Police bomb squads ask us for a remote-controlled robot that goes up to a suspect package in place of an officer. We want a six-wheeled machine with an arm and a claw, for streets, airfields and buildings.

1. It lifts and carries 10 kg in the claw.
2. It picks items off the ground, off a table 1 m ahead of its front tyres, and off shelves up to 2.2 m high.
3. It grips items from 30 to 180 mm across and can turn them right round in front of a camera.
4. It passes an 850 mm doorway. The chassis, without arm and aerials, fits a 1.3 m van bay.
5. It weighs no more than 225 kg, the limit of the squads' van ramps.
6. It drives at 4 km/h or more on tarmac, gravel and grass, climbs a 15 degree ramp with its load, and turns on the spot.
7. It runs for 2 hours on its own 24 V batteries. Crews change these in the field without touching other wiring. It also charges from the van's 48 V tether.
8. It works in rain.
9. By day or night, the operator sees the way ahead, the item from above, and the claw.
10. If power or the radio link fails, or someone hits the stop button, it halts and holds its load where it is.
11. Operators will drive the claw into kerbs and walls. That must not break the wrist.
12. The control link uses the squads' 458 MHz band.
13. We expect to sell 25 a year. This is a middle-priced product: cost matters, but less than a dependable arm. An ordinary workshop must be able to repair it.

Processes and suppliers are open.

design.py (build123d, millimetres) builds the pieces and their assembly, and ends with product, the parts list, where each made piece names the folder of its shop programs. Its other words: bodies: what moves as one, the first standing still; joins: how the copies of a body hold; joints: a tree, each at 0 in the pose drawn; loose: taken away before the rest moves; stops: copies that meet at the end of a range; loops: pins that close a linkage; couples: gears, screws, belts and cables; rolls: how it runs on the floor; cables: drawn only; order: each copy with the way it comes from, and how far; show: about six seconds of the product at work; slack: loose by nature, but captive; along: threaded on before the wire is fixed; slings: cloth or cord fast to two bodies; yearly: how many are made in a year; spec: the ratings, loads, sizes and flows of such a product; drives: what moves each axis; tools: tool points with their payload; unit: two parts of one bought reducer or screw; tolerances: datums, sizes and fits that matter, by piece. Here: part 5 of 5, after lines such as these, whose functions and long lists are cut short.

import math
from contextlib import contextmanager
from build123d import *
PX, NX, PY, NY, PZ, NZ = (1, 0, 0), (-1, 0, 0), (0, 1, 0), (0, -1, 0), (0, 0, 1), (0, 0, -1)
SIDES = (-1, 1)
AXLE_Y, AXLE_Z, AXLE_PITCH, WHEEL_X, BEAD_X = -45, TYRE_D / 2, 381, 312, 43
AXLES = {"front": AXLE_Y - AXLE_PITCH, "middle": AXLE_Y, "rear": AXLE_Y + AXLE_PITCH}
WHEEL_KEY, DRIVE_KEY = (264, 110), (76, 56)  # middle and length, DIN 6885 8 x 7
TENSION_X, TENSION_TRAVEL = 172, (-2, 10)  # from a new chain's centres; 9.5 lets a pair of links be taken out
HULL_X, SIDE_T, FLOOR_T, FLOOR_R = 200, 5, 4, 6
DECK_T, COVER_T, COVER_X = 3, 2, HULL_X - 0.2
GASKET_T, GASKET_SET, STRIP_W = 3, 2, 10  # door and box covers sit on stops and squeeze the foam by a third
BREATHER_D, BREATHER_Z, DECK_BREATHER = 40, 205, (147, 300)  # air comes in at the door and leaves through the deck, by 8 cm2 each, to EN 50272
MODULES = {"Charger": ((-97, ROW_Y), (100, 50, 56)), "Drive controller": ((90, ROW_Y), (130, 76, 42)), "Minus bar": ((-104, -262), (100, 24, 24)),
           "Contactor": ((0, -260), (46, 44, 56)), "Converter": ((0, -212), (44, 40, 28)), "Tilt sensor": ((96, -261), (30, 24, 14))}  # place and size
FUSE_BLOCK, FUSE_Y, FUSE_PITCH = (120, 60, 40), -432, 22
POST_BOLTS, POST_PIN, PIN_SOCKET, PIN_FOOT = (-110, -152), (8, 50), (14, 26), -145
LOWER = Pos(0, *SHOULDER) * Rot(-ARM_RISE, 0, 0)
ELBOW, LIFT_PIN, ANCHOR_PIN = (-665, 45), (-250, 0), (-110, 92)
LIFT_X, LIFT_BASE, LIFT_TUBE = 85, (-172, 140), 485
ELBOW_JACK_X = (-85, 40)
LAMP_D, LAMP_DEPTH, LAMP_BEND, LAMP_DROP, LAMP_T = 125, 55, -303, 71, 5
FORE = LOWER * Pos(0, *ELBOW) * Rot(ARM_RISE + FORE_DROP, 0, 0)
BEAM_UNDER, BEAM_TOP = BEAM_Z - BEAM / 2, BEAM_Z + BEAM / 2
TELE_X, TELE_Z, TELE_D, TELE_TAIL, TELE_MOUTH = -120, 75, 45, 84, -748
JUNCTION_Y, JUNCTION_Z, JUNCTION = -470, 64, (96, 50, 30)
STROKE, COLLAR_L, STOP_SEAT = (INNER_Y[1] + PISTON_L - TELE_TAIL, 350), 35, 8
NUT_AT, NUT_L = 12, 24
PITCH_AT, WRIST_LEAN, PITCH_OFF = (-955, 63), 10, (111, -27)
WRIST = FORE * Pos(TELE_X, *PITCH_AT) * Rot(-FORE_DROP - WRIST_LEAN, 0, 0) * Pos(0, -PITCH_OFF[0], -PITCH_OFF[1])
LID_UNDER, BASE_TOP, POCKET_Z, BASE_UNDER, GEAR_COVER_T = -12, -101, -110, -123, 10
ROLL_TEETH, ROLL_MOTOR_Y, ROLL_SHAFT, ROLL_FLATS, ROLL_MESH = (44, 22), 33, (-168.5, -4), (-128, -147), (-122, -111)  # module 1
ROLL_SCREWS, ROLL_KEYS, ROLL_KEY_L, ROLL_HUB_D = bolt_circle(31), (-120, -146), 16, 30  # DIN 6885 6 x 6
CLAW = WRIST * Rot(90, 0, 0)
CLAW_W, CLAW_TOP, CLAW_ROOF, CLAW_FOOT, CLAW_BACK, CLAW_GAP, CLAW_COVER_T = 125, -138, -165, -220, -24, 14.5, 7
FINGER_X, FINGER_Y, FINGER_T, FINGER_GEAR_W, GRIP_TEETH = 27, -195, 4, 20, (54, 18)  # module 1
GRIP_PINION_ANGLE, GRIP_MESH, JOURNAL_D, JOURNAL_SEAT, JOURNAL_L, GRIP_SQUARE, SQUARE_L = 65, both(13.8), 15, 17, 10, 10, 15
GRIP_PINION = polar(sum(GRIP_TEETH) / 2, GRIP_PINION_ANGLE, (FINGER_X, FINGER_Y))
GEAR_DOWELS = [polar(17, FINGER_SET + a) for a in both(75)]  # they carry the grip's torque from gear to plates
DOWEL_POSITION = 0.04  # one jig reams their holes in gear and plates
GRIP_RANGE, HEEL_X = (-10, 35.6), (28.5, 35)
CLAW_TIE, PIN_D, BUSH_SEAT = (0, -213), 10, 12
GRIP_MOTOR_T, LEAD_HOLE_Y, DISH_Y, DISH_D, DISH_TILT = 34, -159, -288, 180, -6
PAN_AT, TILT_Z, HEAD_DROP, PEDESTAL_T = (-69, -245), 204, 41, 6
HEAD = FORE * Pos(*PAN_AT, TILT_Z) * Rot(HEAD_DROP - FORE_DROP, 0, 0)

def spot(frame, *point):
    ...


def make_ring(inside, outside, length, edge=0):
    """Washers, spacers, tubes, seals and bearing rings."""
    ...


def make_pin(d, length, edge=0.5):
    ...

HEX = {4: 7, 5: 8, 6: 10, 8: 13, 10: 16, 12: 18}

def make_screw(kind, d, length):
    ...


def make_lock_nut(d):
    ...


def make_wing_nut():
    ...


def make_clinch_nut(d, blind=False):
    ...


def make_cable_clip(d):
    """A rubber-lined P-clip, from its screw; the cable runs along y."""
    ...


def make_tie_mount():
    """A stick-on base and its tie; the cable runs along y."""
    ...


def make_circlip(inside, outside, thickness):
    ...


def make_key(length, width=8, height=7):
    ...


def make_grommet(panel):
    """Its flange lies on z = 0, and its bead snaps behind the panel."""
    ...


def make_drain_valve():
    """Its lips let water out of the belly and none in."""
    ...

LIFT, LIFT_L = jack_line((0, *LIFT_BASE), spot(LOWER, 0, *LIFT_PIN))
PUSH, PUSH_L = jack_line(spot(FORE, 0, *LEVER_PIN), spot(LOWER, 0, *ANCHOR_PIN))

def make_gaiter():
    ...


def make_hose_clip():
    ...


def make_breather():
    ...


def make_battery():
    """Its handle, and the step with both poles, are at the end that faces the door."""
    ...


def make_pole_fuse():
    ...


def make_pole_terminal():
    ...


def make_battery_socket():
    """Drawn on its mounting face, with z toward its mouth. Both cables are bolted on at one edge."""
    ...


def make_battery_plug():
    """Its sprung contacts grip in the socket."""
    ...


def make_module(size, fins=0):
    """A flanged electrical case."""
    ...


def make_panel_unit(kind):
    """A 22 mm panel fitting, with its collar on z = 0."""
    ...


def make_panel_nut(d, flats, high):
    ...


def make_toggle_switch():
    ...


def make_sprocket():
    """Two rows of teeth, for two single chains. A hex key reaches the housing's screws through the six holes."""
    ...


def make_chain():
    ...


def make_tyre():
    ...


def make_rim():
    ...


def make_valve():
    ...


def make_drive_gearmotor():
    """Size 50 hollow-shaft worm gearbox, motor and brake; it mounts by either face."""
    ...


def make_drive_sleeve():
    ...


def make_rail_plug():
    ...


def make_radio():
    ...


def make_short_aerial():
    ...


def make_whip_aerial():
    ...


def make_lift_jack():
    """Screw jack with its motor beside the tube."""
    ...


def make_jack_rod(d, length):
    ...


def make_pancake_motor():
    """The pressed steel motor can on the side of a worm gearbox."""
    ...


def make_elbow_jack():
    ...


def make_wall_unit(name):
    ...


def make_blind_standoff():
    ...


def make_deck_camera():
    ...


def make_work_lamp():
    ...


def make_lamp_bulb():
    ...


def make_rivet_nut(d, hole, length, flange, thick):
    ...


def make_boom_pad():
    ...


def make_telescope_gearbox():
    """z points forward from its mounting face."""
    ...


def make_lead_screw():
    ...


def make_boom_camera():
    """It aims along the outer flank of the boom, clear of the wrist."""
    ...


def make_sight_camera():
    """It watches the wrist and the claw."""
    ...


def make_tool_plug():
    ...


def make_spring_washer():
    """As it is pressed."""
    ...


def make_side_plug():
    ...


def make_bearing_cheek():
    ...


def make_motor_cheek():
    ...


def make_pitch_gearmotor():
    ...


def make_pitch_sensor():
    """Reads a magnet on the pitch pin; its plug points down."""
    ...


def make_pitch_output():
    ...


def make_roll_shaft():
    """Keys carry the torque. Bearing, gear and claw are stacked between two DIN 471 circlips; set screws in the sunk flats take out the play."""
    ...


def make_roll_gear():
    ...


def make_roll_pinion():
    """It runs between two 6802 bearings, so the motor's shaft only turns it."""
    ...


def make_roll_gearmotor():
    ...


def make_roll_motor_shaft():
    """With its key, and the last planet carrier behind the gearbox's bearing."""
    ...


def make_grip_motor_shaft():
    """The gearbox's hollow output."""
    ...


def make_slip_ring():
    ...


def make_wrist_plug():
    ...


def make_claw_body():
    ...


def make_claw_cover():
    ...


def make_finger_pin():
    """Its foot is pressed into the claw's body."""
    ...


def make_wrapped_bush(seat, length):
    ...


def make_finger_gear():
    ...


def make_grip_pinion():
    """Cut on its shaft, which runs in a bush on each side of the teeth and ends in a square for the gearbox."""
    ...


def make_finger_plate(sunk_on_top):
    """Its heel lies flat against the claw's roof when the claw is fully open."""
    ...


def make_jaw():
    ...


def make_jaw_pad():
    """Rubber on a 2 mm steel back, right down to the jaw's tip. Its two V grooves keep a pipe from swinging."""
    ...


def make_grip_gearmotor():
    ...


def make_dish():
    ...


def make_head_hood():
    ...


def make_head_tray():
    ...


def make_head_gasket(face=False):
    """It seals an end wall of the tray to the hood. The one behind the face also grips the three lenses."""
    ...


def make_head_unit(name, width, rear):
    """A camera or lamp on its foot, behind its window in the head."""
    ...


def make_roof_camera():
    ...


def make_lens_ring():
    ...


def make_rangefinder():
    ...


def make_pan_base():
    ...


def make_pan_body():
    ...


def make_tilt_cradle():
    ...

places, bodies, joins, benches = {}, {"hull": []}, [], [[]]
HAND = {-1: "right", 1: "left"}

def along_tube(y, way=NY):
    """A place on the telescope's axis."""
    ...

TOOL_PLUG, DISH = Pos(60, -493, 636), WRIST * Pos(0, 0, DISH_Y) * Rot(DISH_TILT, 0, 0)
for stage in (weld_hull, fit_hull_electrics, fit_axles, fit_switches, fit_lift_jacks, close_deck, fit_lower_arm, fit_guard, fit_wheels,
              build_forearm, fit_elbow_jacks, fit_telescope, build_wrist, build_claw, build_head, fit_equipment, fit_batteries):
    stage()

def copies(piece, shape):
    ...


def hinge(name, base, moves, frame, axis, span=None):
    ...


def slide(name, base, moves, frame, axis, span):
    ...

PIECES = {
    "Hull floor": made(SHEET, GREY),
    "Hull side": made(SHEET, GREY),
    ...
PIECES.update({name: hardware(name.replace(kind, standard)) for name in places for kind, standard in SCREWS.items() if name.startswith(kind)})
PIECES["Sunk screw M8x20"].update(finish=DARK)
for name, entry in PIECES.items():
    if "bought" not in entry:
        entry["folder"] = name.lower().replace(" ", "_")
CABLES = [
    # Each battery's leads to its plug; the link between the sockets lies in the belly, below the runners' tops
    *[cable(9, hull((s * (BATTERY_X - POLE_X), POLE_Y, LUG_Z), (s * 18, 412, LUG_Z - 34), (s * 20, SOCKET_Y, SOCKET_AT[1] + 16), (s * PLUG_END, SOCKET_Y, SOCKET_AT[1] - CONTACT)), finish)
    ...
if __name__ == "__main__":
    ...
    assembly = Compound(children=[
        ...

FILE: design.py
        *copies("Bearing cheek", make_bearing_cheek()),  # Bearing cheek
        *copies("Motor cheek", make_motor_cheek()),  # Motor cheek
        *copies("Roll shaft", make_roll_shaft()),  # Roll shaft
        *copies("Roll gear", make_roll_gear()),  # Roll gear
        *copies("Roll pinion", make_roll_pinion()),  # Roll pinion
        *copies("Claw body", make_claw_body()),  # Claw body
        *copies("Claw cover", make_claw_cover()),  # Claw cover
        *copies("Claw spacer", make_ring(4.4, 7, 2 * CLAW_GAP)),  # Claw spacer
        *copies("Finger pin", make_finger_pin()),  # Finger pin
        *copies("Finger gear", make_finger_gear()),  # Finger gear
        *copies("Grip pinion", make_grip_pinion()),  # Grip pinion
        *copies("Finger plate A", make_finger_plate(sunk_on_top=True)),  # Finger plate A

        *copies("Finger plate B", make_finger_plate(sunk_on_top=False)),  # Finger plate B
        *copies("Jaw", make_jaw()),  # Jaw
        *copies("Head tray", make_head_tray()),  # Head tray
        *copies("Head hood", make_head_hood()),  # Head hood
        *copies("Face gasket", make_head_gasket(face=True)),  # Face gasket
        *copies("Hood gasket", make_head_gasket()),  # Hood gasket
        *copies("Lens ring", make_lens_ring()),  # Lens ring
        *copies("Tyre", make_tyre()),  # Tyre
        *copies("Rim", make_rim()),  # Rim
        *copies("Valve", make_valve()),  # Valve
        *copies("Sprocket", make_sprocket()),  # Sprocket
        *copies("Chain", make_chain()),  # Chain
        *copies("Drive gearmotor", make_drive_gearmotor()),  # Drive gearmotor
        *copies("Drive sleeve", make_drive_sleeve()),  # Drive sleeve
        *copies("Wheel key", make_key(WHEEL_KEY[1])),  # Wheel key
        *copies("Drive key", make_key(DRIVE_KEY[1])),  # Drive key
        *copies("Lock washer M12", make_ring(13, 19.5, 2.5)),  # Lock washer M12
        *copies("Spring washer M6", make_spring_washer()),  # Spring washer M6
        *copies("Roll key", make_key(ROLL_KEY_L, 6, 6)),  # Roll key
        *copies("Circlip 22", make_circlip(18, 23, 1)),  # Circlip 22
        *copies("Finger bush", make_wrapped_bush(BUSH_SEAT, FINGER_GEAR_W)),  # Finger bush
        *copies("Pinion bush", make_wrapped_bush(JOURNAL_SEAT, JOURNAL_L)),  # Pinion bush
        *copies("Jaw pad", make_jaw_pad()),  # Jaw pad
        *copies("Shaft seal", make_ring(31.6, 52, 7)),  # Shaft seal
        *copies("Circlip 52", make_circlip(46, 55, 2)),  # Circlip 52
        *copies("Circlip 25", make_circlip(23.9, 31, 1.2)),  # Circlip 25
        *copies("Circlip 20", make_circlip(19, 23.6, 1.2)),  # Circlip 20
        *copies("Bearing 6205 inner ring", make_ring(25, 33.6, 15)),  # Bearing 6205 inner ring
        *copies("Bearing 6205 outer ring", make_ring(33.7, 52, 15)),  # Bearing 6205 outer ring
        *copies("Bearing 6802 inner ring", make_ring(15, 17.9, 5)),  # Bearing 6802 inner ring
        *copies("Bearing 6802 outer ring", make_ring(18, 24, 5)),  # Bearing 6802 outer ring
        *copies("Bearing 6804 inner ring", make_ring(20, 23.8, 7)),  # Bearing 6804 inner ring
        *copies("Bearing 6804 outer ring", make_ring(23.9, 32, 7)),  # Bearing 6804 outer ring
        *copies("Bearing 6902 inner ring", make_ring(15, 19.2, 7)),  # Bearing 6902 inner ring
        *copies("Bearing 6902 outer ring", make_ring(19.3, 28, 7)),  # Bearing 6902 outer ring
        *copies("Lift jack", make_lift_jack()),  # Lift jack
        *copies("Lift rod", make_jack_rod(25, 480)),  # Lift rod
        *copies("Elbow jack", make_elbow_jack()),  # Elbow jack
        *copies("Elbow jack tube", make_ring(20.1, 28, 300)),  # Elbow jack tube
        *copies("Elbow motor", make_pancake_motor()),  # Elbow motor
        *copies("Elbow rod", make_jack_rod(20, 370)),  # Elbow rod
        *copies("Telescope gearbox", make_telescope_gearbox()),  # Telescope gearbox
        *copies("Telescope motor", make_pancake_motor()),  # Telescope motor
        *copies("Lead screw", make_lead_screw()),  # Lead screw
        *copies("Lead nut", make_ring(12.1, 21.97, NUT_L, 0.5)),  # Lead nut
        *copies("Pitch gearmotor", make_pitch_gearmotor()),  # Pitch gearmotor
        *copies("Pitch output", make_pitch_output()),  # Pitch output
        *copies("Roll gearmotor", make_roll_gearmotor()),  # Roll gearmotor
        *copies("Roll motor shaft", make_roll_motor_shaft()),  # Roll motor shaft
        *copies("Grip gearmotor", make_grip_gearmotor()),  # Grip gearmotor
        *copies("Grip motor shaft", make_grip_motor_shaft()),  # Grip motor shaft
        *copies("Slip ring", make_slip_ring()),  # Slip ring
        *copies("Slip ring rotor", make_pin(7.8, 26)),  # Slip ring rotor
        *copies("Wrist plug", make_wrist_plug()),  # Wrist plug
        *copies("Side plug", make_side_plug()),  # Side plug
        *copies("Pitch sensor", make_pitch_sensor()),  # Pitch sensor
        *copies("Sensor magnet", make_pin(6, 3, 0.1)),  # Sensor magnet
        *copies("Rivet nut M4", make_rivet_nut(4, 6, 9, 9, 1)),  # Rivet nut M4
        *copies("Rivet nut M8", make_rivet_nut(8, 11, 13, 20, 2)),  # Rivet nut M8
        *copies("Wide washer M6", make_ring(6.4, 24, 1.6)),  # Wide washer M6
        *copies("Tool plug", make_tool_plug()),  # Tool plug
        *copies("Pan base", make_pan_base()),  # Pan base
        *copies("Pan body", make_pan_body()),  # Pan body
        *copies("Tilt cradle", make_tilt_cradle()),  # Tilt cradle
        *copies("Zoom camera", make_head_unit("Zoom camera", 60, 170)),  # Zoom camera
        *copies("Spot lamp", make_head_unit("Spot lamp", 44, 60)),  # Spot lamp
        *copies("Wide camera", make_head_unit("Wide camera", 28, 72)),  # Wide camera
        *copies("Roof camera", make_roof_camera()),  # Roof camera
        *copies("Rangefinder", make_rangefinder()),  # Rangefinder
        *copies("Rangefinder lens", make_pin(25, 3)),  # Rangefinder lens
        *copies("Window", make_pin(53.6, 3)),  # Window
        *copies("Sight camera", make_sight_camera()),  # Sight camera
        *copies("Boom camera", make_boom_camera()),  # Boom camera
        *copies("Deck camera", make_deck_camera()),  # Deck camera
        *copies("Work lamp", make_work_lamp()),  # Work lamp
        *copies("Lamp bulb", make_lamp_bulb()),  # Lamp bulb
        *copies("Lamp bezel", make_ring(LAMP_D - 8, LAMP_D, 7, 1)),  # Lamp bezel
        *copies("Lamp glass", make_ring(27, LAMP_D - 8, 3)),  # Lamp glass
        *copies("Battery", make_battery()),  # Battery
        *copies("Pole fuse", make_pole_fuse()),  # Pole fuse
        *copies("Pole terminal", make_pole_terminal()),  # Pole terminal
        *copies("Battery socket", make_battery_socket()),  # Battery socket
        *copies("Battery plug", make_battery_plug()),  # Battery plug
        *copies("Breather", make_breather()),  # Breather
        *copies("Drive controller", make_module(MODULES["Drive controller"][1], fins=15)),  # Drive controller
        *copies("Contactor", make_module(MODULES["Contactor"][1])),  # Contactor
        *copies("Fuse block", make_module(FUSE_BLOCK)),  # Fuse block
        *copies("Minus bar", make_module(MODULES["Minus bar"][1])),  # Minus bar
        *copies("Converter", make_module(MODULES["Converter"][1], fins=4)),  # Converter
        *copies("Charger", make_module(MODULES["Charger"][1], fins=11)),  # Charger
        *copies("Tilt sensor", make_module(MODULES["Tilt sensor"][1])),  # Tilt sensor
        *copies("Junction box", make_module(JUNCTION)),  # Junction box
        *copies("Power strip", make_wall_unit("Power strip")),  # Power strip
        *copies("Signal strip", make_wall_unit("Signal strip")),  # Signal strip
        *copies("Video switch", make_wall_unit("Video switch")),  # Video switch
        *copies("Stop button", make_panel_unit("Stop button")),  # Stop button
        *copies("Key switch", make_panel_unit("Key switch")),  # Key switch
        *copies("Tether socket", make_panel_unit("Tether socket")),  # Tether socket
        *copies("Toggle switch", make_toggle_switch()),  # Toggle switch
        *copies("Panel nut M22", make_panel_nut(22, 27, 5)),  # Panel nut M22
        *copies("Panel nut M40", make_panel_nut(BREATHER_D, 46, 5)),  # Panel nut M40
        *copies("Panel nut M12", make_panel_nut(12, 16, 3)),  # Panel nut M12
        *copies("Radio", make_radio()),  # Radio
        *copies("Short aerial", make_short_aerial()),  # Short aerial
        *copies("Whip aerial", make_whip_aerial()),  # Whip aerial
        *copies("Gaiter", make_gaiter()),  # Gaiter
        *copies("Hose clip", make_hose_clip()),  # Hose clip
        *copies("Deck grommet", make_grommet(DECK_T)),  # Deck grommet
        *copies("Box grommet", make_grommet(COVER_T)),  # Box grommet
        *copies("Bulkhead grommet", make_grommet(FLOOR_T)),  # Bulkhead grommet
        *copies("Drain valve", make_drain_valve()),  # Drain valve
        *copies("Cable clip 6", make_cable_clip(6)),  # Cable clip 6
        *copies("Cable clip 9", make_cable_clip(9)),  # Cable clip 9
        *copies("Cable clip 13", make_cable_clip(13)),  # Cable clip 13
        *copies("Tie mount", make_tie_mount()),  # Tie mount
        *copies("Rail plug", make_rail_plug()),  # Rail plug
        *copies("Boom pad", make_boom_pad()),  # Boom pad
        *copies("Dish", make_dish()),  # Dish
        *copies("Dowel 4x16", make_pin(4, 16, 0.4)),  # Dowel 4x16
        *copies("Dowel 5x28", make_pin(5, 28)),  # Dowel 5x28
        *copies("Dowel 6x16", make_pin(6, 16, 0.6)),  # Dowel 6x16
        *copies("Dowel 6x24", make_pin(6, 24, 0.6)),  # Dowel 6x24
        *copies("Dowel 8x50", make_pin(*POST_PIN, 0.8)),  # Dowel 8x50
        *copies("Nose stud", make_pin(6, 20)),  # Nose stud
        *copies("Clinch nut M4", make_clinch_nut(4)),  # Clinch nut M4
        *copies("Clinch nut M5", make_clinch_nut(5)),  # Clinch nut M5
        *copies("Blind clinch nut M6", make_clinch_nut(6, blind=True)),  # Blind clinch nut M6
        *copies("Door standoff", make_ring(4, 7.1, FLOOR_T + GASKET_SET)),  # Door standoff
        *copies("Standoff", make_blind_standoff()),  # Standoff
        *copies("Jam nut M10", make_panel_nut(10, HEX[10], 5)),  # Jam nut M10
        *copies("Washer M10", make_ring(10.5, 20, 2)),  # Washer M10
        *copies("Wing nut M6", make_wing_nut()),  # Wing nut M6
        *copies("Lock nut M4", make_lock_nut(4)),  # Lock nut M4
        *copies("Lock nut M5", make_lock_nut(5)),  # Lock nut M5
        *copies("Lock nut M6", make_lock_nut(6)),  # Lock nut M6
        *copies("Lock nut M8", make_lock_nut(8)),  # Lock nut M8
        *copies("Lock nut M10", make_lock_nut(10)),  # Lock nut M10
        *copies("Button screw M3x25", make_screw("Button screw", 3, 25)),  # Button screw M3x25
        *copies("Button screw M3x6", make_screw("Button screw", 3, 6)),  # Button screw M3x6
        *copies("Button screw M3x8", make_screw("Button screw", 3, 8)),  # Button screw M3x8
        *copies("Button screw M4x10", make_screw("Button screw", 4, 10)),  # Button screw M4x10
        *copies("Button screw M4x12", make_screw("Button screw", 4, 12)),  # Button screw M4x12
        *copies("Button screw M4x16", make_screw("Button screw", 4, 16)),  # Button screw M4x16
        *copies("Button screw M4x40", make_screw("Button screw", 4, 40)),  # Button screw M4x40
        *copies("Button screw M4x6", make_screw("Button screw", 4, 6)),  # Button screw M4x6
        *copies("Button screw M4x8", make_screw("Button screw", 4, 8)),  # Button screw M4x8
        *copies("Button screw M5x10", make_screw("Button screw", 5, 10)),  # Button screw M5x10
        *copies("Button screw M5x12", make_screw("Button screw", 5, 12)),  # Button screw M5x12
        *copies("Button screw M5x16", make_screw("Button screw", 5, 16)),  # Button screw M5x16
        *copies("Button screw M5x20", make_screw("Button screw", 5, 20)),  # Button screw M5x20
        *copies("Button screw M5x35", make_screw("Button screw", 5, 35)),  # Button screw M5x35
        *copies("Button screw M6x12", make_screw("Button screw", 6, 12)),  # Button screw M6x12
        *copies("Button screw M6x35", make_screw("Button screw", 6, 35)),  # Button screw M6x35
        *copies("Button screw M6x45", make_screw("Button screw", 6, 45)),  # Button screw M6x45
        *copies("Button screw M6x50", make_screw("Button screw", 6, 50)),  # Button screw M6x50
        *copies("Button screw M6x8", make_screw("Button screw", 6, 8)),  # Button screw M6x8
        *copies("Button screw M8x16", make_screw("Button screw", 8, 16)),  # Button screw M8x16
        *copies("Button screw M8x20", make_screw("Button screw", 8, 20)),  # Button screw M8x20
        *copies("Button screw M8x25", make_screw("Button screw", 8, 25)),  # Button screw M8x25
        *copies("Button screw M8x40", make_screw("Button screw", 8, 40)),  # Button screw M8x40
        *copies("Cap screw M12x30", make_screw("Cap screw", 12, 30)),  # Cap screw M12x30
        *copies("Cap screw M5x110", make_screw("Cap screw", 5, 110)),  # Cap screw M5x110
        *copies("Cap screw M6x16", make_screw("Cap screw", 6, 16)),  # Cap screw M6x16
        *copies("Cap screw M6x30", make_screw("Cap screw", 6, 30)),  # Cap screw M6x30
        *copies("Cap screw M6x45", make_screw("Cap screw", 6, 45)),  # Cap screw M6x45
        *copies("Cap screw M8x25", make_screw("Cap screw", 8, 25)),  # Cap screw M8x25
        *copies("Cap screw M8x80", make_screw("Cap screw", 8, 80)),  # Cap screw M8x80
        *copies("Hex bolt M10x35", make_screw("Hex bolt", 10, 35)),  # Hex bolt M10x35
        *copies("Hex bolt M10x75", make_screw("Hex bolt", 10, 75)),  # Hex bolt M10x75
        *copies("Hex bolt M6x12", make_screw("Hex bolt", 6, 12)),  # Hex bolt M6x12
        *copies("Hex bolt M6x16", make_screw("Hex bolt", 6, 16)),  # Hex bolt M6x16
        *copies("Set screw M5x6", make_screw("Set screw", 5, 6)),  # Set screw M5x6
        *copies("Set screw M6x12", make_screw("Set screw", 6, 12)),  # Set screw M6x12
        *copies("Set screw M8x10", make_screw("Set screw", 8, 10)),  # Set screw M8x10
        *copies("Sunk screw M3x16", make_screw("Sunk screw", 3, 16)),  # Sunk screw M3x16
        *copies("Sunk screw M4x12", make_screw("Sunk screw", 4, 12)),  # Sunk screw M4x12
        *copies("Sunk screw M4x45", make_screw("Sunk screw", 4, 45)),  # Sunk screw M4x45
        *copies("Sunk screw M5x20", make_screw("Sunk screw", 5, 20)),  # Sunk screw M5x20
        *copies("Sunk screw M6x16", make_screw("Sunk screw", 6, 16)),  # Sunk screw M6x16
        *copies("Sunk screw M8x20", make_screw("Sunk screw", 8, 20)),  # Sunk screw M8x20
    ])

product = {
    "name": "Six-wheeled bomb disposal robot",
    "yearly": 25,
    "pieces": PIECES,
    "bodies": bodies,
    "joins": joins,
    "joints": [
        *[hinge(f"{HAND[s]} {axle} wheel", "hull", f"{HAND[s]} {axle} wheel", Pos(s * TENSION_X, y, AXLE_Z), PX) for s in SIDES for axle, y in AXLES.items()],
        # Against tipping, the controller reads the jacks' potentiometers and the tilt sensor. With 10 kg in the claw:
        #   travel pose (shoulder under 20, shoulder plus elbow under 25, telescope under 0) tips at 34 degrees; it allows full speed, 0.2 g and slopes of 20
        #   any other pose keeps shoulder plus elbow under 90, and tips at 18 degrees, or with 63 J; it allows 0.25 m/s (7 J), 0.05 g and slopes of 8
        # On slopes over 8 degrees it always creeps. A lost link ramps the wheels down before their brakes close
        hinge("shoulder", "hull", "lower arm", LOWER, NX, [-10, 70]),
        hinge("elbow", "lower arm", "forearm", FORE, NX, [-30, 80]),
        *[joint for s, x in zip(SIDES, ELBOW_JACK_X) for joint in (
            hinge(f"{HAND[s]} lift swivel", "hull", f"{HAND[s]} lift jack", Pos(s * LIFT_X, 0, 0) * LIFT, PX),
            slide(f"{HAND[s]} lift stroke", f"{HAND[s]} lift jack", f"{HAND[s]} lift rod", Pos(s * LIFT_X, 0, 0) * LIFT, PY, [-48, 272]),
            hinge(f"{HAND[s]} elbow swivel", "forearm", f"{HAND[s]} elbow jack", Pos(x, 0, 0) * PUSH, PX),
            slide(f"{HAND[s]} elbow stroke", f"{HAND[s]} elbow jack", f"{HAND[s]} elbow rod", Pos(x, 0, 0) * PUSH, PY, [-60, 195]))],
        slide("telescope", "forearm", "slider", along_tube(TELE_MOUTH), PZ, list(STROKE)),
        hinge("lead screw", "forearm", "lead screw", along_tube(TELE_TAIL), PZ),
        hinge("wrist pitch", "slider", "wrist", FORE * Pos(TELE_X, *PITCH_AT), NX, [-100, 80]),
        hinge("claw roll", "wrist", "claw", WRIST, PZ),
        hinge("roll pinion", "wrist", "roll pinion", WRIST * Pos(0, ROLL_MOTOR_Y, BASE_TOP), PZ),
        hinge("grip", "claw", "left finger", CLAW * Pos(FINGER_X, FINGER_Y), NZ, list(GRIP_RANGE)),
        hinge("right finger", "claw", "right finger", CLAW * Pos(-FINGER_X, FINGER_Y), NZ, [-GRIP_RANGE[1], -GRIP_RANGE[0]]),
        hinge("grip pinion", "claw", "grip pinion", CLAW * Pos(*GRIP_PINION), NZ),
        # to clear blade and tubes the driver limits the tilt: under 30 at pan -135 to -55, over -52 at 45 to 105, under 46 beyond 15 either way
        hinge("head pan", "forearm", "neck", FORE * Pos(*PAN_AT, BEAM_TOP), PZ, [-175, 175]),
        hinge("head tilt", "neck", "head", HEAD, NX, [-68, 52]),
        {**slide("dish", "claw", "dish", DISH, NY, [0, 150]), "loose": True},  # it lies on the pads, and the jaws also pinch its rim
        {**hinge("tool plug", "forearm", "tool plug", TOOL_PLUG, PZ), "type": "ball", "slack": True},  # it dangles on its lead
    ],
    "stops": [{"joint": "grip", "at": GRIP_RANGE[0], "between": ["Finger plate A-2", "Claw body-1"]}],
    "loops": [loop for s, x in zip(SIDES, ELBOW_JACK_X) for loop in (
        {"between": [f"{HAND[s]} lift rod", "lower arm"], "at": spot(LOWER, s * LIFT_X, *LIFT_PIN), "axis": PX},
        {"between": [f"{HAND[s]} elbow rod", "lower arm"], "at": spot(LOWER, x, *ANCHOR_PIN), "axis": PX})],
    "couples": [
        *[{"follows": f"{hand} {led} wheel", "drive": f"{hand} {leads} wheel", "between": [f"Sprocket-{3 * n + k + 2}", f"Sprocket-{3 * n + k + 1}"], "belt": f"Chain-{2 * n + k + 1}"}
          for n, hand in enumerate(HAND.values()) for k, (leads, led) in enumerate((("front", "middle"), ("middle", "rear")))],
        {"follows": "lead screw", "drive": "telescope", "ratio": -120, "between": ["Lead screw-1", "Lead nut-1"], "unit": True},
        {"follows": "roll pinion", "drive": "claw roll", "ratio": -ROLL_TEETH[0] / ROLL_TEETH[1], "between": ["Roll pinion-1", "Roll gear-1"]},
        {"follows": "right finger", "drive": "grip", "ratio": -1, "between": ["Finger gear-1", "Finger gear-2"]},
        {"follows": "grip pinion", "drive": "grip", "ratio": -GRIP_TEETH[0] / GRIP_TEETH[1], "between": ["Grip pinion-1", "Finger gear-2"]},
    ],
    "drives": [
        *[{"joint": f"{hand} front wheel", "by": [f"Drive gearmotor-{n}", f"Drive sleeve-{n}"], "rated": 70, "peak": 160, "speed": 450, "brake": True} for n, hand in enumerate(HAND.values(), 1)],
        {"joint": "shoulder", "by": ["Lift jack-1", "Lift rod-1"], "rated": 900, "peak": 1100, "speed": 6, "brake": True},  # both jacks together, on 210 to 250 mm of leverage, which falls to 150 as the arm comes upright; one is named
        {"joint": "elbow", "by": ["Elbow jack-1", "Elbow rod-1"], "rated": 430, "peak": 600, "speed": 6, "brake": True},  # both jacks together, on 73 to 155 mm of leverage; one is named, and their worms are the brake
        {"joint": "telescope", "by": ["Telescope gearbox-1", "Lead screw-1"], "rated": 1000, "peak": 1800, "speed": 15, "brake": True},  # the self-locking screw is the brake
        {"joint": "wrist pitch", "by": ["Pitch gearmotor-1", "Pitch output-1"], "rated": 50, "peak": 75, "speed": 15, "brake": True},
        {"joint": "claw roll", "by": ["Roll gearmotor-1", "Roll motor shaft-1"], "rated": 19, "peak": 28, "speed": 48, "brake": True},
        {"joint": "grip", "by": ["Grip gearmotor-1", "Grip motor shaft-1"], "rated": 57, "peak": 75, "speed": 15, "brake": True},  # shared by both fingers; the worm is the brake
        {"joint": "head pan", "by": ["Pan base-1", "Pan body-1"], "rated": 8, "peak": 12, "speed": 28, "brake": True},
        {"joint": "head tilt", "by": ["Pan body-1", "Tilt cradle-1"], "rated": 8, "peak": 12, "speed": 8, "brake": True},
    ],
    "tools": [{"on": "Claw body-1", "at": spot(WRIST, 0, 0, DISH_Y), "payload_kg": 10}],
    "rolls": {"along": NY, "wheels": [[f"{hand} {axle} wheel", f"Tyre-{3 * n + k + 1}"] for n, hand in enumerate(HAND.values()) for k, axle in enumerate(AXLES)]},
    "slings": [[f"Gaiter-{n}", "hull", f"{hand} lift jack"] for n, hand in enumerate(HAND.values(), 1)],
    "tolerances": {name: {"features": [{"at": [*at, FINGER_T / 2], "position": DOWEL_POSITION} for at in GEAR_DOWELS]} for name in ("Finger gear", "Finger plate A", "Finger plate B")},
    "cables": CABLES,
    "order": benches[0],
    "show": [
        {"move": {"shoulder": 40, "elbow": -10, "wrist pitch": -30, "head tilt": -10}, "seconds": 1.4},
        {"move": {"wrist pitch": 45, "elbow": 5, "claw roll": 180}, "seconds": 1},
        {"move": {"roll": 600, "head pan": -60, "head tilt": 10, "wrist pitch": -20}, "seconds": 1.4},
        {"move": {"shoulder": -3, "elbow": 0, "telescope": 330, "wrist pitch": -7, "head pan": 0, "head tilt": 0}, "seconds": 1.6},
        {"move": {"grip": -10}, "seconds": 0.6},
    ],
    "spec": {"grams": 190000, "volts": 24, "run_hours": 2},
}
